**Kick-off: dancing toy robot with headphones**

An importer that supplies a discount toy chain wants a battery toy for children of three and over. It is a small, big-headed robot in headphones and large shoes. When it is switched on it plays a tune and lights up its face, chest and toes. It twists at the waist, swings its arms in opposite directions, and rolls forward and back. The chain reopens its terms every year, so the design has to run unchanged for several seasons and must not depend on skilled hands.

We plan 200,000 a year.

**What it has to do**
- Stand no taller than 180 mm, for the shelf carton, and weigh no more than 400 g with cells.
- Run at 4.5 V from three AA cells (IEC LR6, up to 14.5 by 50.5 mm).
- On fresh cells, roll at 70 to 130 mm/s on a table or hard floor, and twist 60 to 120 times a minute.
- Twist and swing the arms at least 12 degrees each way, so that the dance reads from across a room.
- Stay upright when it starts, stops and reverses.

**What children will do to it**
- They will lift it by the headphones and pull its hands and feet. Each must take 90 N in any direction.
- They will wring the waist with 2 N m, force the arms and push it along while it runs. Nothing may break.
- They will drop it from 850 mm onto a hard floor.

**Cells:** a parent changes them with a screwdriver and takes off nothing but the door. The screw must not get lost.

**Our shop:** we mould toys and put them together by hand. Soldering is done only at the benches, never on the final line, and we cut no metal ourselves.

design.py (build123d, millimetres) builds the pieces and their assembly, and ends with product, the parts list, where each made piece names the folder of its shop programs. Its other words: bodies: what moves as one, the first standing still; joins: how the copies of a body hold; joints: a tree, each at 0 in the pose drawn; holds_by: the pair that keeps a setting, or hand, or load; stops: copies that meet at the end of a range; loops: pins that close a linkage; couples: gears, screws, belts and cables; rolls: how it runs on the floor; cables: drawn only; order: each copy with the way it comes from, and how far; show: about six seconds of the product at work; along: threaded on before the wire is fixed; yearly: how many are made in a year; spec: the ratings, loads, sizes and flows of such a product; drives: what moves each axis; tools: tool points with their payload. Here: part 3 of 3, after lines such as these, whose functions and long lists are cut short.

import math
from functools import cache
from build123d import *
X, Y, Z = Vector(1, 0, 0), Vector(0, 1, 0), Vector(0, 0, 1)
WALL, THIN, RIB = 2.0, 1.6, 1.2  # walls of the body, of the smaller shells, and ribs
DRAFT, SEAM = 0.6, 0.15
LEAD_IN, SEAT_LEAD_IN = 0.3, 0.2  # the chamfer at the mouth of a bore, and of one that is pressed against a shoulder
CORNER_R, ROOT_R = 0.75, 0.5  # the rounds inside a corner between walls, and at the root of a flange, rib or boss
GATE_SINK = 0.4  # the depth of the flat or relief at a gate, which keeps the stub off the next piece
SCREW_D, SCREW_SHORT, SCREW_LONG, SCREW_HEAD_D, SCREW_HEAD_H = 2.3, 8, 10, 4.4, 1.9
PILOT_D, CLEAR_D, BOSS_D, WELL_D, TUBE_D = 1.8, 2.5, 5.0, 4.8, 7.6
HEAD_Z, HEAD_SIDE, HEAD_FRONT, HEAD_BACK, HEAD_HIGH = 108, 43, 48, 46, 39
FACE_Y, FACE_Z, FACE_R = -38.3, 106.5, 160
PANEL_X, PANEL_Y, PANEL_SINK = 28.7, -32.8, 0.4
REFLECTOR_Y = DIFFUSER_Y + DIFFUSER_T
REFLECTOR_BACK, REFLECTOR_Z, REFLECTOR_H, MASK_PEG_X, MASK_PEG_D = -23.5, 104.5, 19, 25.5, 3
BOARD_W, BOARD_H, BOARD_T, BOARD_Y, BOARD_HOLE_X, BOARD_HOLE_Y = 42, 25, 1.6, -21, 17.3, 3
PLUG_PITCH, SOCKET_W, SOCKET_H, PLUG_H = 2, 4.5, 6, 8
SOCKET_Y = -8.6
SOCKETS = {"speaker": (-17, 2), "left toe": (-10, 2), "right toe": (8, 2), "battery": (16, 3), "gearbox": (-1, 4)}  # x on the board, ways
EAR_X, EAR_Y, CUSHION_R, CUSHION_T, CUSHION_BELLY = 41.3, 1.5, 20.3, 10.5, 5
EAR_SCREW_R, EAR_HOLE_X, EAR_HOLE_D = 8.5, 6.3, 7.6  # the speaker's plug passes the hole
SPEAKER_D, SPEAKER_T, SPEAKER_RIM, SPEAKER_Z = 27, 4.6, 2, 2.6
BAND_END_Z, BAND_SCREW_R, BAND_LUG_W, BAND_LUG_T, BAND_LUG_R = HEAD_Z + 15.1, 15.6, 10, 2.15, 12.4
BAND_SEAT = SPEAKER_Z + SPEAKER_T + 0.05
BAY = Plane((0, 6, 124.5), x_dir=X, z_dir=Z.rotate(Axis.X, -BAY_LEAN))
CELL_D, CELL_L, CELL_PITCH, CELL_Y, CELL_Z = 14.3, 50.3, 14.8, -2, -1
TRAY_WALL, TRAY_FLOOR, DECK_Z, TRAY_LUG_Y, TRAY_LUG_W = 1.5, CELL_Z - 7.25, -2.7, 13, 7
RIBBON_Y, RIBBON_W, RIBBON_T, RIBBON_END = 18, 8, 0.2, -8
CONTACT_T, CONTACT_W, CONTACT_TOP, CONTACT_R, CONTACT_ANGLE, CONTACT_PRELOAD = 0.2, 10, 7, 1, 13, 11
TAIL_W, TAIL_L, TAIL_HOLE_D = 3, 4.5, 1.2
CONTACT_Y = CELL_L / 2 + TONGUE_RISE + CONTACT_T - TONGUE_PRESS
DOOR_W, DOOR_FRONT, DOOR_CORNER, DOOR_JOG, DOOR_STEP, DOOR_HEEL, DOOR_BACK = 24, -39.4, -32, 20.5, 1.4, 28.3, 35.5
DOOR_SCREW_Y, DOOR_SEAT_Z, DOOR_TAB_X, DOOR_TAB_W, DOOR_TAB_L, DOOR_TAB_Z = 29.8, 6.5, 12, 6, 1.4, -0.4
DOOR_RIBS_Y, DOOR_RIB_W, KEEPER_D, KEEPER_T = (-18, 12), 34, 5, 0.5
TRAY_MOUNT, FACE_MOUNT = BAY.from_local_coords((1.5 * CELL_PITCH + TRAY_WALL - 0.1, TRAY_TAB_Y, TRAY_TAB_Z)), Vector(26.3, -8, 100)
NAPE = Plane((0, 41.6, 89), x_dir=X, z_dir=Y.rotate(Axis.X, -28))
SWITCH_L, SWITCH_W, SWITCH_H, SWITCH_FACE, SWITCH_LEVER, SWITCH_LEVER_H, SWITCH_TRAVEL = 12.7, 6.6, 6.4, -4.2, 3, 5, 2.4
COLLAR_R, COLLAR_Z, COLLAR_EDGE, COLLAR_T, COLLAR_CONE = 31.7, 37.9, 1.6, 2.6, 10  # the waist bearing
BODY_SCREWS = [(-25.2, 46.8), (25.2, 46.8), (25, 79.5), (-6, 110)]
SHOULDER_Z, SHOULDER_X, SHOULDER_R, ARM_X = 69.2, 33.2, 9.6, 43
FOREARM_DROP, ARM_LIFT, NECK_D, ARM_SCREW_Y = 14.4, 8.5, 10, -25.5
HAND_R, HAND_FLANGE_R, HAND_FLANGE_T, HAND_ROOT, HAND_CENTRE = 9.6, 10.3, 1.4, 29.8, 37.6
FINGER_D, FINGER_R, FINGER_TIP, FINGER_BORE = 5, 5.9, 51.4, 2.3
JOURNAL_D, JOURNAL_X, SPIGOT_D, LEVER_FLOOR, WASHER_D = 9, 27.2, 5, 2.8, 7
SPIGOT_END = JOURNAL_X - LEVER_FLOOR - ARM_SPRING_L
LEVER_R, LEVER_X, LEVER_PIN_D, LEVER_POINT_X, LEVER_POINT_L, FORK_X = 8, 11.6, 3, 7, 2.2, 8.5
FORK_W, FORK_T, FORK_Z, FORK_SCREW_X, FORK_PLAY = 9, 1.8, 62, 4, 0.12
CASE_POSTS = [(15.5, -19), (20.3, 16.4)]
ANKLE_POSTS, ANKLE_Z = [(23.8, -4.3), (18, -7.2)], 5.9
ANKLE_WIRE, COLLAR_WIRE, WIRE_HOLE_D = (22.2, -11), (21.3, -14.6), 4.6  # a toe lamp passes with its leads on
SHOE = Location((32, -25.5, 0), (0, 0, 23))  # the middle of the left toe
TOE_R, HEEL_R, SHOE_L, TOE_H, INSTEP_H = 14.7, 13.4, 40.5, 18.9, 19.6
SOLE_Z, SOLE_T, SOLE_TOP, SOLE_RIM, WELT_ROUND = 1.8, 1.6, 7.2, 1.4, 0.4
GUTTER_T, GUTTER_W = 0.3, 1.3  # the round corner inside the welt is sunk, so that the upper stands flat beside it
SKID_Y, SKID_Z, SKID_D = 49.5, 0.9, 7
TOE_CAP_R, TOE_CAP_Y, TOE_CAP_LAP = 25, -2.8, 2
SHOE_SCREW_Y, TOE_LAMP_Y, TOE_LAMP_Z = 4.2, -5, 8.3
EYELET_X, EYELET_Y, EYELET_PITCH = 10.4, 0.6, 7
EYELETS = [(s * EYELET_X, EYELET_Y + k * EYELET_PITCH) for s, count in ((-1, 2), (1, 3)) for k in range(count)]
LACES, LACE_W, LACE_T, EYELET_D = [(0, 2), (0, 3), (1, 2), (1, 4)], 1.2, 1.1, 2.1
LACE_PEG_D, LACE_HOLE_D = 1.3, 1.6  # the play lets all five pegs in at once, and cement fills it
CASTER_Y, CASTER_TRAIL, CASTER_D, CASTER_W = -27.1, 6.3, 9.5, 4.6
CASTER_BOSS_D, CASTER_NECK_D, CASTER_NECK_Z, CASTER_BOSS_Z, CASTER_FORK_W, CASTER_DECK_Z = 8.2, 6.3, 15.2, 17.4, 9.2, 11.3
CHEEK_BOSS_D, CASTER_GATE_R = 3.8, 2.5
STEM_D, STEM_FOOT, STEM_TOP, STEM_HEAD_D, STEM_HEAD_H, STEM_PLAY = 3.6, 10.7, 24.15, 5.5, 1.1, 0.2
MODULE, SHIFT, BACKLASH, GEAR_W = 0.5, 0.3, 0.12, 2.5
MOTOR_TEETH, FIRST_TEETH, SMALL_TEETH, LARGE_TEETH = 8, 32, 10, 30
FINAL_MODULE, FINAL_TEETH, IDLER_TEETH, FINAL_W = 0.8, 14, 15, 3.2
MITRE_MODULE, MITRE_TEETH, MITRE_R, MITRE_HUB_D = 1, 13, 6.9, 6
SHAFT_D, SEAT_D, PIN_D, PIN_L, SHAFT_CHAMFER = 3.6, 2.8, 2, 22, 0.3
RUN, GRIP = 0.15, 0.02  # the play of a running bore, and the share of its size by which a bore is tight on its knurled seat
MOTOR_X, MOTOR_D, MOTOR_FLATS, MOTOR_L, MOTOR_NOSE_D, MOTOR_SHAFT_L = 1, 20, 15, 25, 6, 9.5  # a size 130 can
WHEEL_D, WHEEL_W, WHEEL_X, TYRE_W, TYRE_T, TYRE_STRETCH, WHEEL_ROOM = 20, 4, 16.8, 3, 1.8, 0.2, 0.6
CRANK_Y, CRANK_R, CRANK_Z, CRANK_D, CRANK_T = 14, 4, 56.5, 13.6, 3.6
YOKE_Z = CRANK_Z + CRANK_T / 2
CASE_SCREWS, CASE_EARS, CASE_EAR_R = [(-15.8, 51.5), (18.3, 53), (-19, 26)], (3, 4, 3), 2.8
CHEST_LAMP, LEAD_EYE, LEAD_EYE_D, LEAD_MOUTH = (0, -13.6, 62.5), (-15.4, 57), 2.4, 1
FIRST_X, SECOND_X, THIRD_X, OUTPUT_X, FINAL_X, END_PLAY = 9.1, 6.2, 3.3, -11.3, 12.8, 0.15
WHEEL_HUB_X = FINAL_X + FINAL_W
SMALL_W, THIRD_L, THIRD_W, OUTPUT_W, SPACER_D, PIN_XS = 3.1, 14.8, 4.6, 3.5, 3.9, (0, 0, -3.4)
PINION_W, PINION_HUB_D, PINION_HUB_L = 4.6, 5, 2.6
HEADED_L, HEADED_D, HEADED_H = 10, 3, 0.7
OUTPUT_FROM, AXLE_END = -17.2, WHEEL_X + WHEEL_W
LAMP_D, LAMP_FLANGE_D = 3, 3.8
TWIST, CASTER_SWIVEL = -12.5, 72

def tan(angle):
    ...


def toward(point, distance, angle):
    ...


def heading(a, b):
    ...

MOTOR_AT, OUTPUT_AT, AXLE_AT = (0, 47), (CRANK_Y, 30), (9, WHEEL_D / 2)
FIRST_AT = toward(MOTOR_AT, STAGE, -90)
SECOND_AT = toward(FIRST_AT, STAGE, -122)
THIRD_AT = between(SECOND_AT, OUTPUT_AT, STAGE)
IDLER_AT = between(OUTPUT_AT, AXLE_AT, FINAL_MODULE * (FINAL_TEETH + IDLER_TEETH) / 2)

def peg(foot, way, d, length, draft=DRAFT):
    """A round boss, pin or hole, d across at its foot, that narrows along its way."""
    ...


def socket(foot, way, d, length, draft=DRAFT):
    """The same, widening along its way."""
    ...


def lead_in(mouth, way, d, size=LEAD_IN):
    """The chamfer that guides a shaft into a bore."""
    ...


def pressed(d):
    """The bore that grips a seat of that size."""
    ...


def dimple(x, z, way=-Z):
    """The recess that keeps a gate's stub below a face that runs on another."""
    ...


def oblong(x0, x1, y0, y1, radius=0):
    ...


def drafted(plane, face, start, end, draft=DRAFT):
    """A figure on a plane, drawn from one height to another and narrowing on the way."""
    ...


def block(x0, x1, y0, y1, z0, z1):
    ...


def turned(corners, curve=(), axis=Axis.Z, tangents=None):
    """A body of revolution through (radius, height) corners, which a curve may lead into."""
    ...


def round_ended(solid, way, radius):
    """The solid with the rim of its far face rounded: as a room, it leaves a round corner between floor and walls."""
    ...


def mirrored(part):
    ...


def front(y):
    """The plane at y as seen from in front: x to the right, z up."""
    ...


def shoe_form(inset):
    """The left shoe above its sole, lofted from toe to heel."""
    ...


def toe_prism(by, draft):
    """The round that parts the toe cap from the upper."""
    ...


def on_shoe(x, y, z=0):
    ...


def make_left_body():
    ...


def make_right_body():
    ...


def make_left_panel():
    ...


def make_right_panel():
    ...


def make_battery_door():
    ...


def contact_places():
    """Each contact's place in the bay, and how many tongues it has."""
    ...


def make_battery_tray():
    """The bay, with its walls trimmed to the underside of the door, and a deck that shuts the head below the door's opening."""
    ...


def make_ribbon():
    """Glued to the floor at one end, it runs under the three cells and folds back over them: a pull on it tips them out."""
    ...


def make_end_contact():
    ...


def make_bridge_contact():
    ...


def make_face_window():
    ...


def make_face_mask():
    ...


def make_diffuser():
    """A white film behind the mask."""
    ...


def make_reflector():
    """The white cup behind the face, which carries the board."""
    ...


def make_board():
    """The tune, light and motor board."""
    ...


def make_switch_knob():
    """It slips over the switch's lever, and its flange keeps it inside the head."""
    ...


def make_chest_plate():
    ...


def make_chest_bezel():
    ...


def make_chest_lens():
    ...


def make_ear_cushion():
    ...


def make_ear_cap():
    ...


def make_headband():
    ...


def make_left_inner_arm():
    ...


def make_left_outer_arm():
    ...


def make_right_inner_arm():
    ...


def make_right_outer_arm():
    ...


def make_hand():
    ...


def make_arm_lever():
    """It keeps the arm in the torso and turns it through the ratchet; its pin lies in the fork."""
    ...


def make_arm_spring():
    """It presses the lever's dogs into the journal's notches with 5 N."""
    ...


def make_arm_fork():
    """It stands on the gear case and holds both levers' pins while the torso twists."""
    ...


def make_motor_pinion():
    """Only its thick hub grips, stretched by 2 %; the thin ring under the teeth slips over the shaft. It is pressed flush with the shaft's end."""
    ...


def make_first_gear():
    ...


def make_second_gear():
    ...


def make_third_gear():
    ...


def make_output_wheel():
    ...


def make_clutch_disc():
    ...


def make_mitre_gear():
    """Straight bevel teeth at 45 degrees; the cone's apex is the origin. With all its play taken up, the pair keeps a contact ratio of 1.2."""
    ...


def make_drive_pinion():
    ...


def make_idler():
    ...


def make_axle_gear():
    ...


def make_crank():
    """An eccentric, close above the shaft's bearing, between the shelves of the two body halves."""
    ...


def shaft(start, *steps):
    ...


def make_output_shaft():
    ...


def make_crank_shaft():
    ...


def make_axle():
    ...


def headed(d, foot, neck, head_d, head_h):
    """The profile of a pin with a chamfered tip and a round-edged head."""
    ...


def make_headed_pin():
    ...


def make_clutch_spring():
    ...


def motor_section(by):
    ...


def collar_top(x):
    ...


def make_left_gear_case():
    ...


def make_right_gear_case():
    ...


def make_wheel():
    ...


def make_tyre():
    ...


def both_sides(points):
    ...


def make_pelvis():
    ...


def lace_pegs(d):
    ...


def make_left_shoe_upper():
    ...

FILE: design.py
@cache
def make_left_toe_cap():
    with BuildPart() as cap:
        add([shoe_form(0) & toe_prism(0, DRAFT), shoe_form(THIN + 0.1) & toe_prism(TOE_CAP_LAP, DRAFT)])
        add(shoe_form(THIN + 0.1 + RIB), mode=Mode.SUBTRACT)
        split(bisect_by=Plane.XY.offset(SOLE_Z + SOLE_T))
    return cap.part


@cache
def make_left_laces():
    with BuildPart() as laces:
        with BuildSketch(Plane(SHOE)):
            # the last lace ends at the upper crossing, where the pelvis comes down on the shoe
            for a, b in [*((EYELETS[i], EYELETS[j]) for i, j in LACES), (EYELETS[3], (0, EYELET_Y + 1.5 * EYELET_PITCH))]:
                SlotCenterPoint(((a[0] + b[0]) / 2, (a[1] + b[1]) / 2), a, LACE_W)
            with Locations(*EYELETS):
                Circle(EYELET_D / 2)
        extrude(amount=2 * TOE_R)
        add(shoe_form(-LACE_T), mode=Mode.INTERSECT)
        add(shoe_form(-0.03), mode=Mode.SUBTRACT)
        for pin in lace_pegs(LACE_PEG_D):
            add((pin & shoe_form(-LACE_T / 2)).cut(shoe_form(THIN - 0.2)))
    return laces.part


def sole_outline(by):
    toe, heel = TOE_R + by, HEEL_R + by
    lean = math.degrees(math.asin((toe - heel) / SHOE_L))
    a, b = toward((0, 0), toe, lean), toward((0, SHOE_L), heel, lean)
    return Face(Wire([Edge.make_line(a, b), Edge.make_three_point_arc(b, (0, SHOE_L + heel), (-b[0], b[1])), Edge.make_line((-b[0], b[1]), (-a[0], a[1])),
                      Edge.make_three_point_arc((-a[0], a[1]), (0, -toe), a)]))


def sole_screws():
    return [*ANKLE_POSTS, tuple(on_shoe(0, SHOE_SCREW_Y))[:2]]


@cache
def make_left_sole():
    floor, lamp = SOLE_Z + SOLE_T, on_shoe(0, TOE_LAMP_Y)
    with BuildPart() as sole:
        add(drafted(Plane(SHOE), sole_outline(SOLE_RIM + 0.25), SOLE_TOP, SOLE_Z, 2))
        fillet(sole.edges().group_by(Axis.Z)[0], 0.6)
        fillet(sole.edges().group_by(Axis.Z)[-1], WELT_ROUND)
        add(round_ended(drafted(Plane(SHOE), sole_outline(0.22), SOLE_TOP, floor - GUTTER_T), -Z, CORNER_R), mode=Mode.SUBTRACT)
        add(drafted(Plane(SHOE), sole_outline(0.22 + GUTTER_T * tan(55) - GUTTER_W), floor - GUTTER_T, floor, 55))
        # a relief in the welt, behind the heel, clears the stub of the upper's gate
        add(socket(on_shoe(0, SHOE_L, floor) + Y * (HEEL_R / 2 + 0.22 + GATE_SINK), Z, HEEL_R, SOLE_TOP), mode=Mode.SUBTRACT)
        # screw wells, a recess under the axle's gear, the wheel's slot and the toe lamp's seat
        add([peg((x, y, floor), Z, TUBE_D, ANKLE_Z - floor) for x, y in sole_screws()])
        fillet(sole.edges(Select.LAST).group_by(Axis.Z)[0], ROOT_R)
        for x, y in sole_screws():
            add([peg((x, y, SOLE_Z), Z, WELL_D, ANKLE_Z - THIN - SOLE_Z), peg((x, y, SOLE_Z), Z, CLEAR_D, ANKLE_Z, 0)], mode=Mode.SUBTRACT)
        add([drafted(Plane.XY, oblong(FINAL_X - WHEEL_ROOM, WHEEL_X, AXLE_AT[0] - 3, AXLE_AT[0] + 3), floor - 0.5, floor, 0),
             drafted(Plane.XY, oblong(WHEEL_X - WHEEL_ROOM, AXLE_END + WHEEL_ROOM, AXLE_AT[0] - 8.3, AXLE_AT[0] + 8.3, 0.6), 0, floor, 0)], mode=Mode.SUBTRACT)
        # a round skid under the heel catches the toy when it rocks back
        add(turned([(0, SOLE_Z)], [(0, SKID_Z), (SKID_D / 2, SOLE_Z)], Axis(on_shoe(0, SKID_Y), Z), [(1, 0), (2, 1)]))
        seat = turned([(LAMP_D / 2 + 0.1, floor), (LAMP_D / 2 + 1.8, floor), (LAMP_D / 2 + 1.7, TOE_LAMP_Z + 1), (LAMP_FLANGE_D / 2 + 0.05, TOE_LAMP_Z + 1),
                       (LAMP_FLANGE_D / 2 + 0.05, TOE_LAMP_Z), (LAMP_D / 2 + 0.16, TOE_LAMP_Z)], axis=Axis(lamp, Z))
        add(seat.cut(drafted(Plane(SHOE), oblong(-5, 0, TOE_LAMP_Y - 1.4, TOE_LAMP_Y + 1.4), TOE_LAMP_Z + 2, floor)))
    return sole.part


def make_right_shoe_upper():
    return mirrored(make_left_shoe_upper())


def make_right_toe_cap():
    return mirrored(make_left_toe_cap())


def make_right_laces():
    return mirrored(make_left_laces())


def make_right_sole():
    return mirrored(make_left_sole())


def caster_gap():
    return drafted(Plane.XY, oblong(-CASTER_W / 2 - 0.4, CASTER_W / 2 + 0.4, -12, 20), -2, CASTER_D + 0.4)


def stem_seat():
    """The blind hole that the stem is pressed home in."""
    top = CASTER_NECK_Z - 0.05
    return peg((0, 0, STEM_FOOT), Z, pressed(STEM_D), top - STEM_FOOT, 0).fuse(lead_in((0, 0, top), -Z, pressed(STEM_D), SEAT_LEAD_IN))


def make_caster_fork():
    axle, eye = (CASTER_TRAIL, CASTER_D / 2), 2.4
    with BuildPart() as fork:
        for x, inset in ((-CASTER_FORK_W / 2, 0.1), (0, 0), (CASTER_FORK_W / 2, 0.1)):
            with BuildSketch(Plane.YZ.offset(x)):
                with BuildLine():
                    nose, deck, rim = inset - 4.4, CASTER_DECK_Z - inset, [toward(axle, eye - inset, a) for a in (45, -25, -95)]
                    Polyline((nose, deck - 1.6 + 1.5 * inset), (nose, deck), (3 - inset / 2, deck), rim[0])
                    ThreePointArc(*rim)
                    ThreePointArc(rim[2], (inset - 0.4, 4.6 + inset / 2), (nose, deck - 1.6 + 1.5 * inset))
                make_face()
        loft(ruled=True)
        add(turned([(0, CASTER_DECK_Z - 1.2), (CASTER_BOSS_D / 2, CASTER_DECK_Z - 1.2), (CASTER_BOSS_D / 2, CASTER_NECK_Z - 1.8, 0.6),
                    (CASTER_NECK_D / 2, CASTER_NECK_Z - 1.6), (CASTER_NECK_D / 2, CASTER_NECK_Z - 0.05), (0, CASTER_NECK_Z - 0.05)]))
        add(peg((-HEADED_L / 2, *axle), X, CHEEK_BOSS_D, HEADED_L, 0))
        add([caster_gap(), stem_seat(), peg((0, *axle), -X, PIN_D + 0.04, HEADED_L, 0), peg((0, *axle), X, pressed(PIN_D), HEADED_L, 0)], mode=Mode.SUBTRACT)
    return fork.part


def make_caster_stem():
    """A side load of 90 N on the wheel bends it to 205 MPa."""
    with BuildPart() as stem:
        add(turned(headed(STEM_D, STEM_FOOT, STEM_TOP, STEM_HEAD_D, STEM_HEAD_H)))
    return stem.part


def make_caster_wheel():
    bore, rim, side = (PIN_D + RUN) / 2, CASTER_D / 2, CASTER_W / 2
    with BuildPart() as wheel:
        add(turned([(bore, -side), (rim - 0.1, -side, 1), (rim, 0), (rim - 0.1, side, 1), (bore, side)]))
        add(dimple(CASTER_GATE_R, side), mode=Mode.SUBTRACT)
    return wheel.part


# ---------------------------------------------------------------- bought parts


def make_screw(length, washer=0):
    d, head, high = SCREW_D, SCREW_HEAD_D / 2, SCREW_HEAD_H
    with BuildPart() as screw:
        add(turned([(0, -length), (0.1 * d, -length), (d / 2, 0.8 * d - length), (d / 2, 0), (head, 0), (head, high, 0.8), (0, high)]))
        if washer:
            Cylinder(washer / 2, 0.7, align=(Align.CENTER, Align.CENTER, Align.MIN))
        with Locations((0, 0, high)):
            Box(d, 0.5, 1.6, mode=Mode.SUBTRACT)
            Box(0.5, d, 1.6, mode=Mode.SUBTRACT)
    return screw.part


def make_screw_keeper():
    """It clings to the door screw's thread under the door, so that the screw stays with the door."""
    with BuildPart() as keeper:
        Cylinder(KEEPER_D / 2, KEEPER_T, align=(Align.CENTER, Align.CENTER, Align.MAX))
        Hole(SCREW_D / 2)
    return keeper.part


def make_motor_can():
    with BuildPart() as can:
        add(drafted(Plane.XY, motor_section(0), 0, -MOTOR_L, 0))
        add([peg((0, 0, 0), Z, MOTOR_NOSE_D, 1.6, 0), peg((0, 0, -MOTOR_L), -Z, MOTOR_D / 2, 2, 0)])
        add([block(x - 0.9, x + 0.9, 4.5, 4.8, -MOTOR_L - 2.6, -MOTOR_L) for x in (-4.5, 4.5)])
        add(peg((0, 0, 2), -Z, PIN_D + 0.06, MOTOR_L + 3, 0), mode=Mode.SUBTRACT)
    return can.part


def make_motor_rotor():
    return shaft(-MOTOR_L - 0.9, (PIN_D, MOTOR_SHAFT_L))


def make_cell():
    with BuildPart() as cell:
        add(turned([(0, 0), (CELL_D / 2, 0, 0.5), (CELL_D / 2, CELL_L - 1.2, 0.5), (2.55, CELL_L - 1.2), (2.55, CELL_L), (0, CELL_L)]))
    return cell.part


def make_lamp():
    with BuildPart() as lamp:
        add(turned([(0, 0), (LAMP_FLANGE_D / 2, 0), (LAMP_FLANGE_D / 2, 1), (LAMP_D / 2, 1), (LAMP_D / 2, 5.16, 1.4), (0, 5.16)]))
        with GridLocations(2.5, 0, 2, 1):
            Box(0.5, 0.5, 4, align=(Align.CENTER, Align.CENTER, Align.MAX))
    return lamp.part


def make_speaker():
    with BuildPart() as speaker:
        add(turned([(0, 0), (6, 0), (6, 1.6), (SPEAKER_D / 2 - 2, SPEAKER_T - SPEAKER_RIM), (SPEAKER_D / 2, SPEAKER_T - SPEAKER_RIM),
                    (SPEAKER_D / 2, SPEAKER_T), (SPEAKER_D / 2 - 2.4, SPEAKER_T), (4, SPEAKER_T - 1.2), (0, SPEAKER_T - 0.6)]))
    return speaker.part


def make_switch_body():
    with BuildPart() as body:
        Box(SWITCH_W, SWITCH_L, SWITCH_H, align=(Align.CENTER, Align.CENTER, Align.MAX))
        Box(SWITCH_LEVER + 0.1, SWITCH_LEVER + SWITCH_TRAVEL, 2, mode=Mode.SUBTRACT)
        with Locations((0, 0, -2)):
            Box(SWITCH_LEVER + 1.7, SWITCH_LEVER + SWITCH_TRAVEL + 2, 2.1, mode=Mode.SUBTRACT)
        with Locations([(0, y, -SWITCH_H) for y in (-4.7, 0, 4.7)]):
            Box(1.2, 0.6, 4, align=(Align.CENTER, Align.CENTER, Align.MAX))
    return body.part


def make_switch_slider():
    with BuildPart() as slider:
        add([block(-SWITCH_LEVER / 2, SWITCH_LEVER / 2, -SWITCH_LEVER / 2, SWITCH_LEVER / 2, -2, SWITCH_LEVER_H),
             block(-SWITCH_LEVER / 2 - 0.8, SWITCH_LEVER / 2 + 0.8, -SWITCH_LEVER / 2 - 0.9, SWITCH_LEVER / 2 + 0.9, -3, -1)])
    return slider.part


def make_socket(ways):
    with BuildPart() as shroud:
        Box(PLUG_PITCH * ways + 1.9, SOCKET_W, SOCKET_H, align=(Align.CENTER, Align.CENTER, Align.MIN))
        with Locations((0, 0, SOCKET_H)):
            Box(PLUG_PITCH * ways + 0.9, SOCKET_W - 1, 2 * (SOCKET_H - 1.5), mode=Mode.SUBTRACT)
            Box(1.1, SOCKET_W, 2 * (SOCKET_H - 1.5), align=(Align.CENTER, Align.MIN, Align.CENTER), mode=Mode.SUBTRACT)
    return shroud.part


def make_plug(ways):
    with BuildPart() as plug:
        half = PLUG_PITCH * ways / 2 + 0.45
        add([block(-half, half, 0.5 - SOCKET_W / 2, SOCKET_W / 2 - 0.5, 1.5, SOCKET_H), block(-0.5, 0.5, 0, SOCKET_W / 2, 1.5, SOCKET_H),
             block(-half - 0.45, half + 0.45, -SOCKET_W / 2, SOCKET_W / 2, SOCKET_H, PLUG_H)])
    return plug.part


# ---------------------------------------------------------------- where everything stands

TORSO_AT = Rot(0, 0, TWIST)
WAIST_SWING = math.degrees(math.asin(CRANK_R / CRANK_Y))
BOARD_AT = TORSO_AT * Plane((0, BOARD_Y, REFLECTOR_Z), x_dir=-X, z_dir=Y).location
BAY_AT, NAPE_AT = TORSO_AT * BAY.location, TORSO_AT * NAPE.location
SWITCH_AT = NAPE_AT * Pos(0, 0, SWITCH_FACE)
CASTER_AT = Pos(0, CASTER_Y, 0) * Rot(0, 0, CASTER_SWIVEL)
EARS = [TORSO_AT * Plane((s * EAR_X, EAR_Y, HEAD_Z), x_dir=Y * s, z_dir=X * s).location for s in (1, -1)]
SOCKETS_AT = [BOARD_AT * Pos(x, SOCKET_Y, BOARD_T) for x, ways in SOCKETS.values()]
TOES = [SHOE, Location((-SHOE.position.X, SHOE.position.Y, 0), -SHOE.orientation)]


def arm_swing(twist):
    """How far the fork tips each lever when the torso is twisted so far."""
    return math.degrees(math.asin(FORK_X * math.sin(math.radians(twist)) / LEVER_R))


SHOULDERS = [TORSO_AT * Pos(0, 0, SHOULDER_Z) * Rot(s * arm_swing(TWIST), 0, 0) for s in (1, -1)]
LEVERS = [SHOULDERS[0], SHOULDERS[1] * Rot(0, 0, 180)]
ARMS = [shoulder * Pos(s * ARM_X, 0, 0) * Rot(-ARM_LIFT, 0, 0) for shoulder, s in zip(SHOULDERS, (1, -1))]
CRANK_AT = toward((0, 0), CRANK_Y * math.cos(math.radians(TWIST)) + math.sqrt(CRANK_R ** 2 - (CRANK_Y * math.sin(math.radians(TWIST))) ** 2), 90 + TWIST)


def meshed(at, teeth, phase, other_at, other_teeth):
    """The angle at which a gear stands in mesh with one that stands at phase."""
    line = heading(at, other_at)
    return line + 180 + 180 / other_teeth + (line - phase) * teeth / other_teeth


THIRD_PHASE = meshed(OUTPUT_AT, LARGE_TEETH, 0, THIRD_AT, SMALL_TEETH)
SECOND_PHASE = meshed(THIRD_AT, LARGE_TEETH, THIRD_PHASE, SECOND_AT, SMALL_TEETH)
FIRST_PHASE = meshed(SECOND_AT, LARGE_TEETH, SECOND_PHASE, FIRST_AT, SMALL_TEETH)
MOTOR_PHASE = meshed(FIRST_AT, FIRST_TEETH, FIRST_PHASE, MOTOR_AT, MOTOR_TEETH)
IDLER_PHASE = meshed(OUTPUT_AT, FINAL_TEETH, 0, IDLER_AT, IDLER_TEETH)
AXLE_PHASE = meshed(IDLER_AT, IDLER_TEETH, IDLER_PHASE, AXLE_AT, FINAL_TEETH)


def on_shaft(at, x, phase=0):
    return Plane.YZ.location * Pos(*at, x) * Rot(0, 0, phase)


def facing(point, way):
    return Plane(Vector(point), z_dir=way).location


def spot(place, x=0, y=0, z=0):
    return list((place * Pos(x, y, z)).position)


def aim(place, x, y, z):
    return list((Vector(spot(place, x, y, z)) - place.position).normalized())


if __name__ == "__main__":
    long_screw, short_screw, lamp, cell = make_screw(SCREW_LONG), make_screw(SCREW_SHORT), make_lamp(), make_cell()
    cushion, ear_cap, hand, lever, mitre, headed_pin = make_ear_cushion(), make_ear_cap(), make_hand(), make_arm_lever(), make_mitre_gear(), make_headed_pin()
    wheel, tyre, gear_pin, end_contact, bridge_contact = make_wheel(), make_tyre(), shaft(0, (PIN_D, PIN_L)), make_end_contact(), make_bridge_contact()
    small_socket, small_plug, arm_spring, lever_screw = make_socket(2), make_plug(2), make_arm_spring(), make_screw(SCREW_SHORT, washer=WASHER_D)
    wheels = [facing((s * WHEEL_X, *AXLE_AT), X * s) for s in (1, -1)]
    assembly = Compound(children=[
        Location() * make_pelvis(),  # Pelvis-1
        Location() * make_left_shoe_upper(),  # Left shoe upper-1
        Location() * make_right_shoe_upper(),  # Right shoe upper-1
        Location() * make_left_toe_cap(),  # Left toe cap-1
        Location() * make_right_toe_cap(),  # Right toe cap-1
        Location() * make_left_laces(),  # Left laces-1
        Location() * make_right_laces(),  # Right laces-1
        Location() * make_left_sole(),  # Left sole-1
        Location() * make_right_sole(),  # Right sole-1
        *[toe * Pos(0, TOE_LAMP_Y, TOE_LAMP_Z) * Rot(0, 0, 90) * lamp for toe in TOES],  # Lamp
        facing(CHEST_LAMP, -Y) * lamp,  # Lamp-3
        CASTER_AT * make_caster_fork(),  # Caster fork-1
        CASTER_AT * on_shaft((CASTER_TRAIL, CASTER_D / 2), 0) * make_caster_wheel(),  # Caster wheel-1
        CASTER_AT * facing((-HEADED_L / 2, CASTER_TRAIL, CASTER_D / 2), -X) * headed_pin,  # Headed pin-1
        CASTER_AT * make_caster_stem(),  # Caster stem-1
        Location() * make_left_gear_case(),  # Left gear case-1
        Location() * make_right_gear_case(),  # Right gear case-1
        on_shaft(MOTOR_AT, MOTOR_X) * make_motor_can(),  # Motor can-1
        on_shaft(MOTOR_AT, MOTOR_X) * make_motor_rotor(),  # Motor rotor-1
        on_shaft(MOTOR_AT, MOTOR_X + MOTOR_SHAFT_L - PINION_W, MOTOR_PHASE) * make_motor_pinion(),  # Motor pinion-1
        *[on_shaft(at, x - PIN_L / 2) * gear_pin for at, x in zip((FIRST_AT, SECOND_AT, THIRD_AT), PIN_XS)],  # Gear pin
        on_shaft(FIRST_AT, FIRST_X, FIRST_PHASE) * make_first_gear(),  # First gear-1
        on_shaft(SECOND_AT, SECOND_X, SECOND_PHASE) * make_second_gear(),  # Second gear-1
        on_shaft(THIRD_AT, THIRD_X, THIRD_PHASE) * make_third_gear(),  # Third gear-1
        on_shaft(OUTPUT_AT, 0) * make_output_shaft(),  # Output shaft-1
        on_shaft(OUTPUT_AT, OUTPUT_X) * make_clutch_disc(),  # Clutch disc-1
        on_shaft(OUTPUT_AT, OUTPUT_X) * make_output_wheel(),  # Output wheel-1
        on_shaft(OUTPUT_AT, OUTPUT_X + OUTPUT_W) * make_clutch_spring(),  # Clutch spring-1
        on_shaft(OUTPUT_AT, 0, 90) * mitre,  # Mitre gear-1
        Location((0, *OUTPUT_AT), (0, 0, 180 / MITRE_TEETH)) * mitre,  # Mitre gear-2
        Location((0, *OUTPUT_AT)) * make_crank_shaft(),  # Crank shaft-1
        Location((0, CRANK_Y, CRANK_Z), (0, 0, heading((0, CRANK_Y), CRANK_AT))) * make_crank(),  # Crank-1
        on_shaft(OUTPUT_AT, FINAL_X) * make_drive_pinion(),  # Drive pinion-1
        on_shaft(IDLER_AT, FINAL_X, IDLER_PHASE) * make_idler(),  # Idler-1
        on_shaft(IDLER_AT, WHEEL_HUB_X + END_PLAY) * headed_pin,  # Headed pin-2
        on_shaft(AXLE_AT, 0) * make_axle(),  # Axle-1
        on_shaft(AXLE_AT, FINAL_X, AXLE_PHASE) * make_axle_gear(),  # Axle gear-1
        *[place * wheel for place in wheels],  # Wheel
        *[place * Pos(0, 0, WHEEL_W - TYRE_W) * tyre for place in wheels],  # Tyre
        Location((0, 0, FORK_Z)) * make_arm_fork(),  # Arm fork-1
        TORSO_AT * make_left_body(),  # Left body-1
        TORSO_AT * make_right_body(),  # Right body-1
        TORSO_AT * make_left_panel(),  # Left panel-1
        TORSO_AT * make_right_panel(),  # Right panel-1
        TORSO_AT * make_battery_door(),  # Battery door-1
        BAY_AT * make_battery_tray(),  # Battery tray-1
        *[BAY_AT * place * end_contact for place, count in contact_places() if count == 1],  # End contact
        *[BAY_AT * place * bridge_contact for place, count in contact_places() if count == 2],  # Bridge contact
        *[BAY_AT * facing((k * CELL_PITCH, CELL_Y - s * CELL_L / 2, CELL_Z), Y * s) * cell for k, s in ((-1, 1), (0, -1), (1, 1))],  # Cell
        BAY_AT * make_ribbon(),  # Ribbon-1
        TORSO_AT * make_face_window(),  # Face window-1
        TORSO_AT * make_face_mask(),  # Face mask-1
        TORSO_AT * front(REFLECTOR_Y).location * Pos(0, FACE_Z, 0) * make_diffuser(),  # Diffuser-1
        TORSO_AT * make_reflector(),  # Reflector-1
        BOARD_AT * make_board(),  # Board-1
        *[place * small_socket for place in SOCKETS_AT[:3]],  # Two-way socket
        *[place * small_plug for place in SOCKETS_AT[:3]],  # Two-way plug
        SOCKETS_AT[3] * make_socket(3),  # Three-way socket-1
        SOCKETS_AT[3] * make_plug(3),  # Three-way plug-1
        SOCKETS_AT[4] * make_socket(4),  # Four-way socket-1
        SOCKETS_AT[4] * make_plug(4),  # Four-way plug-1
        SWITCH_AT * make_switch_body(),  # Switch body-1
        SWITCH_AT * Pos(0, SWITCH_TRAVEL / 2, 0) * make_switch_slider(),  # Switch slider-1
        SWITCH_AT * Pos(0, SWITCH_TRAVEL / 2, 0.1) * make_switch_knob(),  # Switch knob-1
        TORSO_AT * make_chest_plate(),  # Chest plate-1
        TORSO_AT * make_chest_lens(),  # Chest lens-1
        TORSO_AT * make_chest_bezel(),  # Chest bezel-1
        *[ear * cushion for ear in EARS],  # Ear cushion
        *[ear * Pos(0, 0, CUSHION_T) * ear_cap for ear in EARS],  # Ear cap
        EARS[0] * Pos(0, 0, SPEAKER_Z) * make_speaker(),  # Speaker-1
        TORSO_AT * Pos(0, EAR_Y, 0) * make_headband(),  # Headband-1
        ARMS[0] * make_left_inner_arm(),  # Left inner arm-1
        ARMS[0] * make_left_outer_arm(),  # Left outer arm-1
        ARMS[1] * make_right_inner_arm(),  # Right inner arm-1
        ARMS[1] * make_right_outer_arm(),  # Right outer arm-1
        *[arm * Pos(0, -HAND_ROOT, -FOREARM_DROP) * Rot(90, 0, 0) * hand for arm in ARMS],  # Hand
        *[place * lever for place in LEVERS],  # Arm lever
        *[place * Plane.YZ.offset(SPIGOT_END).location * arm_spring for place in LEVERS],  # Arm spring
        *[facing((thick, *at), X) * long_screw for at, thick in zip(CASE_SCREWS, CASE_EARS)],  # Case screw
        *[Pos(x, y, collar_top(x)) * short_screw for x, y in both_sides(CASE_POSTS)],  # Flange screw
        *[Pos(x, 0, FORK_Z + WALL) * short_screw for x in (FORK_SCREW_X, -FORK_SCREW_X)],  # Fork screw
        *[facing((x, y, ANKLE_Z - THIN), -Z) * short_screw for x, y in both_sides(sole_screws())],  # Sole screw
        *[TORSO_AT * facing((-WALL, y, z), -X) * short_screw for y, z in BODY_SCREWS],  # Body screw
        *[ear * Pos(0, y, THIN) * long_screw for ear in EARS for y in (EAR_SCREW_R, -EAR_SCREW_R)],  # Ear screw
        *[ear * Pos(0, BAND_SCREW_R, BAND_SEAT + BAND_LUG_T) * short_screw for ear in EARS],  # Band screw
        *[TORSO_AT * facing(mount - X * THIN, -X) * short_screw for mount in (FACE_MOUNT, TRAY_MOUNT)],  # Mount screw
        *[BOARD_AT * Pos(x, BOARD_HOLE_Y, BOARD_T) * short_screw for x in (BOARD_HOLE_X, -BOARD_HOLE_X)],  # Board screw
        BAY_AT * Pos(0, DOOR_SCREW_Y, DOOR_SEAT_Z + THIN) * short_screw,  # Door screw-1
        BAY_AT * Pos(0, DOOR_SCREW_Y, DOOR_SEAT_Z) * make_screw_keeper(),  # Screw keeper-1
        *[arm * facing((-s * WALL, ARM_SCREW_Y, -FOREARM_DROP), -X * s) * short_screw for arm, s in zip(ARMS, (1, -1))],  # Arm screw
        *[place * facing((SPIGOT_END, 0, 0), -X) * lever_screw for place in LEVERS],  # Lever screw
    ])


# ---------------------------------------------------------------- the product

RED, NAVY, TEAL, WHITE, BLACK, IVORY = "#ee2438 plastic", "#1c1b45 plastic", "#10b4c4 plastic", "#f4f2ea plastic", "#151515 plastic", "#eeeeee plastic"
POM, WIRE = "acetal (POM)", "cold-heading steel C10C"
LEFT, RIGHT, AHEAD, BACK, UP = (aim(TORSO_AT, *way) for way in (X, -X, -Y, Y, Z))
OUT_OF_BAY, OUT_OF_NAPE, LEAD_D = aim(BAY_AT, *Z), aim(NAPE_AT, *Z), 0.8


def made(material, finish, *names, **more):
    return {name: {"folder": name.lower().replace(" ", "_"), "material": material, "finish": finish, **more} for name in names}


def copies(name, *numbers):
    return [f"{name}-{n}" for n in numbers]


def ones(*names):
    return [f"{name}-1" for name in names]


def hinge(name, on, moves, at, axis, **more):
    return {"name": name, "type": "hinge", "on": on, "moves": moves, "at": list(at), "axis": list(axis), **more}


def geared(follows, drive, ratio, *pair):
    return {"follows": follows, "drive": drive, "ratio": ratio, "between": list(pair)}


def put(what, way=None, travel=30, **more):
    return {"put": [what] if isinstance(what, str) else what, **({"from": list(way), "travel": travel} if way else {}), **more}


def in_bay(*moves):
    return [list(Vector(spot(BAY_AT, *move)) - BAY_AT.position) for move in moves]


def group(name, *steps):
    return {"group": name, "steps": list(steps)}


def stop_at(body, place, point, way):
    return [body, spot(place, *point), aim(place, *way)]


def in_torso(point, way):
    return stop_at("torso", TORSO_AT, point, way)


def in_pelvis(point, way):
    return stop_at("pelvis", Location(), point, way)


def pin_x(name, off):
    """Where a pin of one of the sockets stands across the head."""
    return off - SOCKETS[name][0]


def from_plug(x):
    """A lead leaves its plug backward, at x across the head."""
    return in_torso((x, BOARD_Y + BOARD_T + PLUG_H, REFLECTOR_Z + SOCKET_Y), Y)


def lead(colour, *stops):
    return {"d": LEAD_D, "finish": f"{colour} plastic", "through": list(stops)}


def battery_leads():
    tail = (CELL_PITCH, CONTACT_Y - CONTACT_T, TRAY_FLOOR - TAIL_L + TAIL_W / 2)
    plus, minus = (BAY_AT * Pos(0, CELL_Y, 0) * Rot(0, 0, turn) for turn in (0, 180))
    terminal = -SWITCH_H - 4
    return [lead("red", stop_at("torso", plus, tail, -Y), in_torso((8, 20, 104), (-1, 0, -0.5)), stop_at("torso", SWITCH_AT, (0, 0, terminal), Z)),
            lead("red", from_plug(pin_x("battery", -PLUG_PITCH)), in_torso((-13, 8, 99), (0.6, 1, 0.1)), stop_at("torso", SWITCH_AT, (0, -4.7, terminal), Z)),
            lead("black", from_plug(pin_x("battery", PLUG_PITCH)), in_torso((-14.5, -7.5, 100), Z), in_torso((-15.5, -13, 111), Z),
                 stop_at("torso", minus, tail, Y))]


def speaker_lead(colour, s):
    y = EAR_Y + EAR_HOLE_X
    return lead(colour, from_plug(pin_x("speaker", s)), in_torso((17 + s, 1, 100), (0, 1, 0.8)), in_torso((PANEL_X - 4, y, HEAD_Z - 0.8 * s), X),
                in_torso((EAR_X, y + 1, HEAD_Z - 0.8 * s), X), stop_at("torso", EARS[0], (EAR_HOLE_X + 1, -0.8 * s, SPEAKER_Z + 1.85), Z))


def slack_loop(x):
    """From the plug back into the head and forward again: the length that the waist's twist takes up."""
    return [from_plug(x), in_torso((x, 1, REFLECTOR_Z + SOCKET_Y), Y), in_torso((x, 6, 91), -Z), in_torso((x, 1, 86), -Y),
            in_torso((x, -6, 85.5), (0, -1, -0.3))]


def through_eye(x, dy, dz):
    """Down from the slack loop and through the eye in the gear case, which keeps the flexing off the solder joints."""
    y, z = LEAD_EYE[0] + dy, LEAD_EYE[1] + dz
    return [*slack_loop(x), in_torso((x + 6, -14, 76), (0.3, -0.2, -1)), in_pelvis((8.5 - dz, y, z + 6), -Z),
            *(in_pelvis((s * (CASE_EARS[0] + 0.5), y, z), -X) for s in (1, -1))]

def motor_lead(colour, s):
    """Along the motor's housing, under the shelf that swings with the torso."""
    end, z = MOTOR_X - MOTOR_L - 2.3, MOTOR_AT[1] + 5.2
    return lead(colour, *through_eye(pin_x("gearbox", s - PLUG_PITCH), 0.45 * s, -0.45), in_pelvis((-20, -12.2 + 0.45 * s, z + 3.6 + 0.5 * s), (-1, 0.3, 0)),
                in_pelvis((end, -7.6, z + 2 + 0.7 * s), (0, 1, -0.5)), in_pelvis((end, 4.5 * s, z), (0, 1, -0.2)))


def chest_lead(colour, s):
    y, z = CHEST_LAMP[1] + 4.2, CHEST_LAMP[2] + 0.3
    return lead(colour, *through_eye(pin_x("gearbox", s + PLUG_PITCH), -0.45 * s, 0.45), in_pelvis((-8.2 - 0.5 * s, -12.3, 60.4), (0, 0.7, 0.7)),
                in_pelvis((-4.2, y, z + 0.4 + 0.4 * s), X), in_pelvis((1.25 * s, y, z), (1, 0, -0.1 - 0.1 * s)))


def toe_lead(colour, side, s):
    toe, (cx, cy), (ax, ay), beside = TOES[side < 0], COLLAR_WIRE, ANKLE_WIRE, 0.6 * s
    return lead(colour, *slack_loop(pin_x("left toe" if side > 0 else "right toe", s)), in_torso((14 * side + s, -15, 74), (0.4 * side, 0, -1)),
                *(in_pelvis((side * cx + beside, cy, z), -Z) for z in (COLLAR_Z + 6, COLLAR_Z - 3)),
                *(in_pelvis((side * ax + beside, ay, z), -Z) for z in (24, 18)),
                stop_at("pelvis", toe, (beside - 8.6 * side, 0.5, TOE_LAMP_Z - 2), (0, -1, -0.2)),
                *(stop_at("pelvis", toe, (-x * side, TOE_LAMP_Y + y * side, TOE_LAMP_Z - 3.5), X * side) for x, y in ((4, beside), (0.3, 0.95 * s))))


def arm_steps(side, n, way):
    inward = [-v for v in way]
    return [group(f"{side} arm", put(f"{side} inner arm-1"), put(f"Hand-{n}", way), put(f"{side} outer arm-1", way), put(f"Arm screw-{n}", inward))]


def ear_steps(side, n, way):
    return [put(f"{side} panel-1", path=[list(Vector(way) * 9), list((Vector(way) + Z * 0.6) * 30)]), put(f"Ear cushion-{n}", way),
            put(copies("Ear screw", 2 * n - 1, 2 * n), way)]


def upper_steps(side):
    return [group(f"{side} upper", put(f"{side} shoe upper-1"), put(f"{side} laces-1", Z), put(f"{side} toe cap-1", -Z))]


def sole_steps(side, n):
    return [group(f"{side} sole", put(f"{side} sole-1"), put(f"Lamp-{n}", Z))]


MOTOR = "size 130 brushed motor 4.5 V 11500 rpm, 2.3 A at stall, with knurled shaft and 100 nF suppressor"
SWITCH = "slide switch SS12D10 3 A"
RATIO = FIRST_TEETH / MOTOR_TEETH * (LARGE_TEETH / SMALL_TEETH) ** 3
STAGE_YIELD = 0.9 ** 4
PLUGS, PLUG_SOCKETS = ([*copies(f"Two-way {part}", 1, 2, 3), f"Three-way {part}-1", f"Four-way {part}-1"] for part in ("plug", "socket"))
ARM_SWING = arm_swing(WAIST_SWING) + math.degrees(FORK_PLAY / LEVER_R)

product = {
    "name": "Dancing toy robot with headphones",
    "yearly": 200000,
    "pieces": {
        **made("ABS", RED, "Left body", "Right body", "Battery door", "Battery tray", "Switch knob"),
        **made("ABS", NAVY, "Left panel", "Right panel", "Ear cap", "Chest plate", "Left shoe upper", "Right shoe upper", "Left sole", "Right sole"),
        **made("PC", NAVY, "Headband"),  # the handle that a child grabs: a pull of 90 N bends its crown to 35 MPa
        **made("ABS", TEAL, "Pelvis", "Ear cushion"),
        **made("ABS", WHITE, "Left inner arm", "Left outer arm", "Right inner arm", "Right outer arm", "Left laces", "Right laces", "Reflector"),
        **made("ABS", BLACK, "Face mask"),
        **made("ABS", "silver paint", "Chest bezel"),
        **made("PC", "#303030 clear", "Face window"),
        **made("PC", "#2f6a5e clear", "Chest lens"),
        **made("PC", "#4ddbc0 plastic", "Hand"),
        **made("PC", "#c4162e plastic", "Left toe cap", "Right toe cap"),
        **made("PET", "white plastic", "Diffuser"),
        **made("TPE", "black rubber", "Tyre"),
        **made(POM, IVORY, "Motor pinion", "First gear", "Second gear", "Third gear", "Output wheel", "Mitre gear", "Crank", "Drive pinion", "Idler",
               "Axle gear", "Arm lever", "Arm fork", "Caster fork", "Caster wheel"),
        **made("PA6", IVORY, "Clutch disc"),
        **made(POM, BLACK, "Left gear case", "Right gear case", "Wheel"),  # the case is the bearing of the shafts, the axle and the waist
        **made(WIRE, "nickel", "Output shaft", "Crank shaft", "Axle", "Headed pin", "Caster stem"),
        **made("spring steel", "nickel", "End contact", "Bridge contact", flexible=True),
        **made("stainless steel 304", "stainless steel", "Clutch spring", "Arm spring"),
        **made("FR4", "green", "Board"),
        "Motor can": {"bought": MOTOR, "finish": "zinc steel", "material": "steel", "grams": 16.1},
        "Motor rotor": {"bought": MOTOR, "finish": "steel", "material": "steel", "grams": 0.9},
        "Switch body": {"bought": SWITCH, "finish": "black plastic", "material": "plastic", "grams": 1.2},
        "Switch slider": {"bought": SWITCH, "finish": "black plastic", "material": "plastic", "grams": 0.2},
        "Speaker": {"bought": "speaker 27 mm 8 ohm 0.5 W", "finish": "zinc steel", "material": "steel", "grams": 5},
        "Lamp": {"bought": "LED 3", "finish": "clear"},  # the two-lead kind that changes its colour by itself
        "Cell": {"bought": "CELL AA", "grams": 23},
        "Gear pin": {"bought": f"ISO2338 {PIN_D}x{PIN_L}"},
        **{f"{word}-way {part}": {"bought": f"JST PH {ways}-way connector 2 A", "finish": "white plastic", "material": "PA6", "grams": 0.06 * ways}
           for word, ways in (("Two", 2), ("Three", 3), ("Four", 4)) for part in ("socket", "plug")},
        "Ribbon": {"bought": f"polyester ribbon {RIBBON_W} mm", "finish": "white cloth", "material": "cloth", "grams": 0.1},
        **{f"{name} screw": {"bought": f"TAPPING {SCREW_D}x{SCREW_SHORT}"}
           for name in ("Flange", "Sole", "Body", "Door", "Arm", "Fork", "Board", "Band", "Mount")},
        **{f"{name} screw": {"bought": f"TAPPING {SCREW_D}x{SCREW_LONG}"} for name in ("Case", "Ear")},
        "Lever screw": {"bought": f"washer-head tapping screw {SCREW_D}x{SCREW_SHORT}", "finish": "zinc steel", "material": "steel", "grams": 0.5,
                        "threads": [{"male": True, "d": SCREW_D, "pitch": -1.03, "from": [0, 0, 0], "to": [0, 0, -SCREW_SHORT]}]},
        "Screw keeper": {"bought": f"nylon retaining washer {SCREW_D}x{KEEPER_D}x{KEEPER_T}", "finish": "white plastic", "material": "PA6", "grams": 0.01},
    },
    "bodies": {
        "pelvis": ["Pelvis-1"],
        "torso": [*ones("Left body", "Right body", "Left panel", "Right panel", "Battery door", "Battery tray", "Face window", "Face mask", "Diffuser",
                        "Reflector", "Board", "Ribbon", "Switch body", "Chest plate", "Chest lens", "Chest bezel", "Speaker", "Headband", "Door screw",
                        "Screw keeper"), *PLUGS, *PLUG_SOCKETS,
                  *(c for name in ("End contact", "Bridge contact", "Ear cushion", "Ear cap", "Board screw", "Band screw", "Mount screw")
                    for c in copies(name, 1, 2)),
                  *copies("Cell", 1, 2, 3), *copies("Body screw", 1, 2, 3, 4), *copies("Ear screw", 1, 2, 3, 4)],
        # An arm moves with its lever until it is forced; then the ratchet between them clicks on in steps of 30 degrees
        "left arm": ones("Left inner arm", "Left outer arm", "Hand", "Arm lever", "Arm spring", "Arm screw", "Lever screw"),
        "right arm": [*ones("Right inner arm", "Right outer arm"), "Hand-2", "Arm lever-2", "Arm spring-2", "Arm screw-2", "Lever screw-2"],
        "rotor": ones("Motor rotor", "Motor pinion"),
        "first gear": ones("First gear"),
        "second gear": ones("Second gear"),
        "third gear": ones("Third gear"),
        # The output wheel is loose on its shaft and turns it through the slip clutch
        "output shaft": ones("Output shaft", "Clutch disc", "Output wheel", "Clutch spring", "Mitre gear", "Drive pinion"),
        "crank": [*ones("Crank shaft", "Crank"), "Mitre gear-2"],
        "idler": ones("Idler"),
        "axle": [*ones("Axle", "Axle gear"), *copies("Wheel", 1, 2), *copies("Tyre", 1, 2)],
        "caster": ones("Caster fork", "Headed pin", "Caster stem"),
        "caster wheel": ones("Caster wheel"),
        "switch": ones("Switch slider", "Switch knob"),
    },
    "joins": [
        # The knurls are fine and straight, stand 0.05 over their seats and cut their own grooves. They are drawn plain
        *([a, b, "press"] for a, b in (("Motor pinion-1", "Motor rotor-1"), ("Clutch disc-1", "Output shaft-1"), ("Mitre gear-1", "Output shaft-1"),
                                       ("Drive pinion-1", "Output shaft-1"), ("Mitre gear-2", "Crank shaft-1"), ("Crank-1", "Crank shaft-1"),
                                       ("Axle gear-1", "Axle-1"), ("Wheel-1", "Axle-1"), ("Wheel-2", "Axle-1"),
                                       ("Headed pin-1", "Caster fork-1"), ("Caster stem-1", "Caster fork-1"), ("Headed pin-2", "Left gear case-1"))),
        *([f"Tyre-{n}", f"Wheel-{n}", "press"] for n in (1, 2)),
        *([c, "Battery tray-1", "press"] for name in ("End contact", "Bridge contact") for c in copies(name, 1, 2)),
        # The plugs hold by their makers' friction locks and pull out by hand
        *([plug, seat, "press"] for plug, seat in zip(PLUGS, PLUG_SOCKETS)),
        *([f"Ear cap-{n}", f"Ear cushion-{n}", "snap"] for n in (1, 2)),
        *([c, "Board-1", "solder"] for c in PLUG_SOCKETS),
        *([f"{side} laces-1", f"{side} shoe upper-1", "glue"] for side in ("Left", "Right")),
        ["Lamp-1", "Left sole-1", "glue"], ["Lamp-2", "Right sole-1", "glue"], ["Speaker-1", "Ear cushion-1", "glue"], ["Ribbon-1", "Battery tray-1", "glue"],
        ["Face window-1", "Face mask-1", "glue"], ["Face mask-1", "Reflector-1", "glue"],
        ["Chest bezel-1", "Chest plate-1", "glue"], ["Chest plate-1", "Left body-1", "snap"], ["Chest plate-1", "Right body-1", "snap"],
    ],
    "joints": [
        hinge("output", "pelvis", "output shaft", (0, *OUTPUT_AT), X),
        hinge("third gear", "pelvis", "third gear", (0, *THIRD_AT), X),
        hinge("second gear", "pelvis", "second gear", (SECOND_X - GEAR_W, *SECOND_AT), X),
        hinge("first gear", "pelvis", "first gear", (FIRST_X - GEAR_W, *FIRST_AT), X),
        hinge("motor", "pelvis", "rotor", (0, *MOTOR_AT), X),
        hinge("idler", "pelvis", "idler", (FINAL_X + FINAL_W / 2, *IDLER_AT), X),
        hinge("axle", "pelvis", "axle", (0, *AXLE_AT), X),
        hinge("crank", "pelvis", "crank", (0, CRANK_Y, CRANK_Z), Z),
        hinge("waist", "pelvis", "torso", (0, 0, COLLAR_Z), Z, range=[-WAIST_SWING - TWIST, WAIST_SWING - TWIST]),
        hinge("left shoulder", "torso", "left arm", spot(SHOULDERS[0], SHOULDER_X - 3), LEFT,
              range=[-ARM_SWING - arm_swing(TWIST), ARM_SWING - arm_swing(TWIST)]),
        hinge("right shoulder", "torso", "right arm", spot(SHOULDERS[1], 3 - SHOULDER_X), LEFT,
              range=[-ARM_SWING + arm_swing(TWIST), ARM_SWING + arm_swing(TWIST)]),
        hinge("caster swivel", "pelvis", "caster", (0, CASTER_Y, CASTER_BOSS_Z), Z),
        hinge("caster wheel", "caster", "caster wheel", spot(CASTER_AT, 0, CASTER_TRAIL, CASTER_D / 2), aim(CASTER_AT, *X)),
        {"name": "switch", "type": "slide", "on": "torso", "moves": "switch", "at": spot(SWITCH_AT), "axis": aim(SWITCH_AT, *-Y), "range": [0, SWITCH_TRAVEL],
         "holds_by": ones("Switch slider", "Switch body")},
    ],
    "stops": [{"joint": "switch", "at": at, "between": ones("Switch slider", "Switch body")} for at in (0, SWITCH_TRAVEL)],
    "couples": [
        geared("third gear", "output", -LARGE_TEETH / SMALL_TEETH, *ones("Third gear", "Output wheel")),
        geared("second gear", "third gear", -LARGE_TEETH / SMALL_TEETH, *ones("Second gear", "Third gear")),
        geared("first gear", "second gear", -LARGE_TEETH / SMALL_TEETH, *ones("First gear", "Second gear")),
        geared("motor", "first gear", -FIRST_TEETH / MOTOR_TEETH, *ones("Motor pinion", "First gear")),
        geared("idler", "output", -FINAL_TEETH / IDLER_TEETH, *ones("Idler", "Drive pinion")),
        geared("axle", "idler", -IDLER_TEETH / FINAL_TEETH, *ones("Axle gear", "Idler")),
        geared("crank", "output", -1, *copies("Mitre gear", 2, 1)),
    ],
    "loops": [
        {"between": ["torso", "crank"], "type": "slot", "at": [*CRANK_AT, YOKE_Z], "axis": list(Z), "along": BACK},
        *({"between": ["pelvis", arm], "type": "slot", "at": [s * FORK_X, 0, spot(shoulder, 0, 0, LEVER_R)[2]], "axis": list(X),
           "along": list(Vector(s * LEVER_R, 0, -FORK_X).normalized())} for arm, shoulder, s in zip(("left arm", "right arm"), SHOULDERS, (1, -1))),
    ],
    # The caster's wheel rolls too, once it has swung round to trail
    "rolls": {"along": list(-Y), "wheels": [["axle", "Tyre-1"], ["axle", "Tyre-2"]], "driven_by": "axle"},
    # The motor gives 1.09 mN m at 9900 rpm, which is 0.077 N m at 92 rpm on the output shaft; dancing takes 0.03, and the clutch slips at 0.1.
    "drives": [{"joint": "output", "by": ones("Motor can", "Motor rotor"), "rated": round(0.00109 * RATIO * STAGE_YIELD, 3), "peak": 0.1,
                "speed": round(9900 * 6 / RATIO), "brake": False}],
    "tools": [{"on": f"Hand-{n}", "at": spot(arm, 0, -FINGER_TIP, -FOREARM_DROP), "payload_kg": 0} for n, arm in zip((1, 2), ARMS)],
    # One rail: three AA cells, 4.5 V, 0.7 A at most when running. It runs through the slide switch (the only stop; drawn off) to the three-way
    # plug J1, the 1.1 A resettable fuse F1, and Q1, which blocks reversed cells. Leads are AWG 28, plugs 2 A.
    # Voice chip U1 (2.0 to 5.5 V): its core is fed through a diode and a reservoir, and keeps 2.4 V while the motor starts on half-used cells.
    # Motor: MOSFET bridge Q3 to Q6 (4 A), four-way plug J3, two leads past the waist. It coasts for 0.3 s before each reversal, so it draws
    # 1.5 A at most. F2 holds 0.5 A and trips at 1 A, so a jam trips it.
    # Lamps: Q2 and a resistor each; the chest on J3, the toes on J4 and J5, two leads each. The two face lamps stand on the board.
    # Speaker: U1's push-pull output, plug J2, two leads through the left ear. There is no brake, encoder or sensor.
    # Each unit gets its leads and its plug on the bench, and every opening on the way passes that plug or the lamp. Nothing is soldered on the line.
    # A bead of hot melt anchors the leads in the case's eye and flange
    "cables": [*battery_leads(), speaker_lead("yellow", 1), speaker_lead("white", -1), motor_lead("orange", 1), motor_lead("blue", -1), chest_lead("green", 1),
               chest_lead("black", -1),
               *(toe_lead(colour, side, s) for side in (1, -1) for colour, s in (("green", 1), ("black", -1)))],
    "order": [
        group("motor", put(ones("Motor can", "Motor rotor")), put("Motor pinion-1", X)),
        # Each pressed piece goes against its shoulder, with the far end of its shaft on an anvil. Teeth, dogs and bearings are greased.
        group("output", put("Output shaft-1"), put("Mitre gear-1", X), put("Clutch spring-1", -X), put("Output wheel-1", -X), put("Clutch disc-1", -X)),
        group("crank", put("Crank shaft-1"), put("Mitre gear-2", -Z), put("Crank-1", Z)),
        group("train", put("@output"), put("@crank", Z)),
        group("gearbox", put("Right gear case-1"), put("@motor", X, 45), put("@train", X, 40),
              put("Third gear-1", path=[[0, *toward((0, 0), 1.3, heading(OUTPUT_AT, THIRD_AT))], [0, -2.8, -3.5], [35, 0, 0]]),
              put(copies("Gear pin", 1, 2, 3), X), put("Second gear-1", X), put("First gear-1", X), put("Lamp-3", X), put("Left gear case-1", X),
              put(copies("Case screw", 1, 2, 3), X, 40), put("Drive pinion-1", X), put("Idler-1", X), put("Headed pin-2", X), put("Arm fork-1", Z),
              put(copies("Fork screw", 1, 2), Z)),
        group("caster", put("Caster fork-1"), put("Caster wheel-1", -Z), put("Headed pin-1", aim(CASTER_AT, *-X))),
        group("axle", put("Axle-1"), put("Axle gear-1", X), put("Wheel-1", X), put("Tyre-1", X)),
        group("right wheel", put("Wheel-2"), put("Tyre-2", -X)),
        *upper_steps("Left"), *upper_steps("Right"), *arm_steps("Left", 1, LEFT), *arm_steps("Right", 2, RIGHT),
        group("board", put("Board-1"), put(PLUG_SOCKETS, BACK)),
        group("face", put("Face window-1"), put("Face mask-1", BACK), put("Diffuser-1", BACK), put("Reflector-1", BACK), put("@board", BACK),
              put(copies("Board screw", 1, 2), BACK)),
        group("tray", put("Battery tray-1"), put([*copies("End contact", 1, 2), *copies("Bridge contact", 1, 2)], OUT_OF_BAY, 40),
              put("Ribbon-1", OUT_OF_BAY)),
        group("switch", put(ones("Switch body", "Switch slider")), put("Switch knob-1", OUT_OF_NAPE)),
        group("left half", put("Left body-1"), put("@Left arm", LEFT), put("Arm lever-1", RIGHT, 40), put("Arm spring-1", RIGHT, 40),
              put("Lever screw-1", RIGHT, 40), *ear_steps("Left", 1, LEFT), put("Speaker-1", LEFT)),
        group("right half", put("Right body-1"), put("@Right arm", RIGHT), put("Arm lever-2", LEFT, 40), put("Arm spring-2", LEFT, 40),
              put("Lever screw-2", LEFT, 40)),
        group("chest", put("Chest bezel-1"), put("Chest lens-1", BACK), put("Chest plate-1", BACK)),
        group("base", put("Pelvis-1"), put("@caster", -Z), put("Caster stem-1", Z), put("@gearbox", Z, 40), put(copies("Flange screw", 1, 2, 3, 4), Z, 55),
              put("@axle", X, 60), put("@right wheel", -X), put("@Left upper", -Z), put("@Right upper", -Z)),
        # Each toe lamp is threaded down through flange, pelvis and upper, whose holes don't pass its plug; only then is it cemented into its sole.
        *sole_steps("Left", 1), *sole_steps("Right", 2),
        group("chassis", put("@base"), put("@Left sole", -Z), put("@Right sole", -Z), put(copies("Sole screw", 1, 2, 3, 4, 5, 6), -Z)),
        # The left half lies open side up in a nest that also holds its arm. Everything is laid into it in sight, and plugged in.
        put("@left half"), put("@face", RIGHT, 70), put("Mount screw-1", RIGHT, 70), put("@tray", RIGHT, 70), put("Mount screw-2", RIGHT, 70),
        put("@switch", RIGHT), put("@chassis", RIGHT, 90), put(PLUGS, path=[list(Vector(BACK) * 7), list(Vector(RIGHT) * 80)]),
        put("@right half", RIGHT, 60), put(copies("Body screw", 2, 3, 4), RIGHT, 65),
        # It goes in straight from the right, with the right forearm clicked up one step of its ratchet
        put("Body screw-1", path=[list(Vector(RIGHT) * 26), list(Vector(AHEAD) * 40)]),
        put("@chest", AHEAD, 45), *ear_steps("Right", 2, RIGHT), put("Headband-1", UP, 45), put("Band screw-1", LEFT), put("Band screw-2", RIGHT),
        put("Ear cap-1", LEFT), put("Ear cap-2", RIGHT), put("Screw keeper-1", OUT_OF_BAY),
        # Cells and door go in under the headband, as they do in use.
        put(copies("Cell", 1, 2, 3), path=in_bay((0, 0, 16.5), (0, -75, 0))),
        put("Battery door-1", path=in_bay((0, 3, 4.5), (0, 5, 3.4), (0, 6, 2.1), (0, 55, 26)),
            turn={"at": spot(BAY_AT, 0, DOOR_FRONT, 3), "axis": LEFT, "angle": 3.5}),
        put("Door screw-1", OUT_OF_BAY),
    ],
    "show": [{"move": {"switch": SWITCH_TRAVEL}, "seconds": 0.4}, {"light": True, "seconds": 0.4},
             *({"move": {"output": turn, "caster swivel": trail - CASTER_SWIVEL, "caster wheel": turn * WHEEL_D / CASTER_D}, "seconds": seconds, "steady": True}
               for turn, trail, seconds in ((180, 0, 0.4), (1080, 0, 1.9), (1080, 0, 0.3), (900, 180, 0.4), (0, 180, 1.9)))],
    "spec": {"grams": 348, "volts": 4.5, "size": [None, None, 160],
             "loads": [{"on": "Headband-1", "newtons": 90, "way": UP},
                       {"on": "Hand-1", "newtons": 90, "at": spot(ARMS[0], 0, -HAND_CENTRE, -FOREARM_DROP),
                        "way": aim(ARMS[0], 0, -HAND_CENTRE, -FOREARM_DROP)},
                       {"on": "Left sole-1", "newtons": 90, "way": list(-Z)}, {"joint": "waist", "newton_metres": 2}]},
}
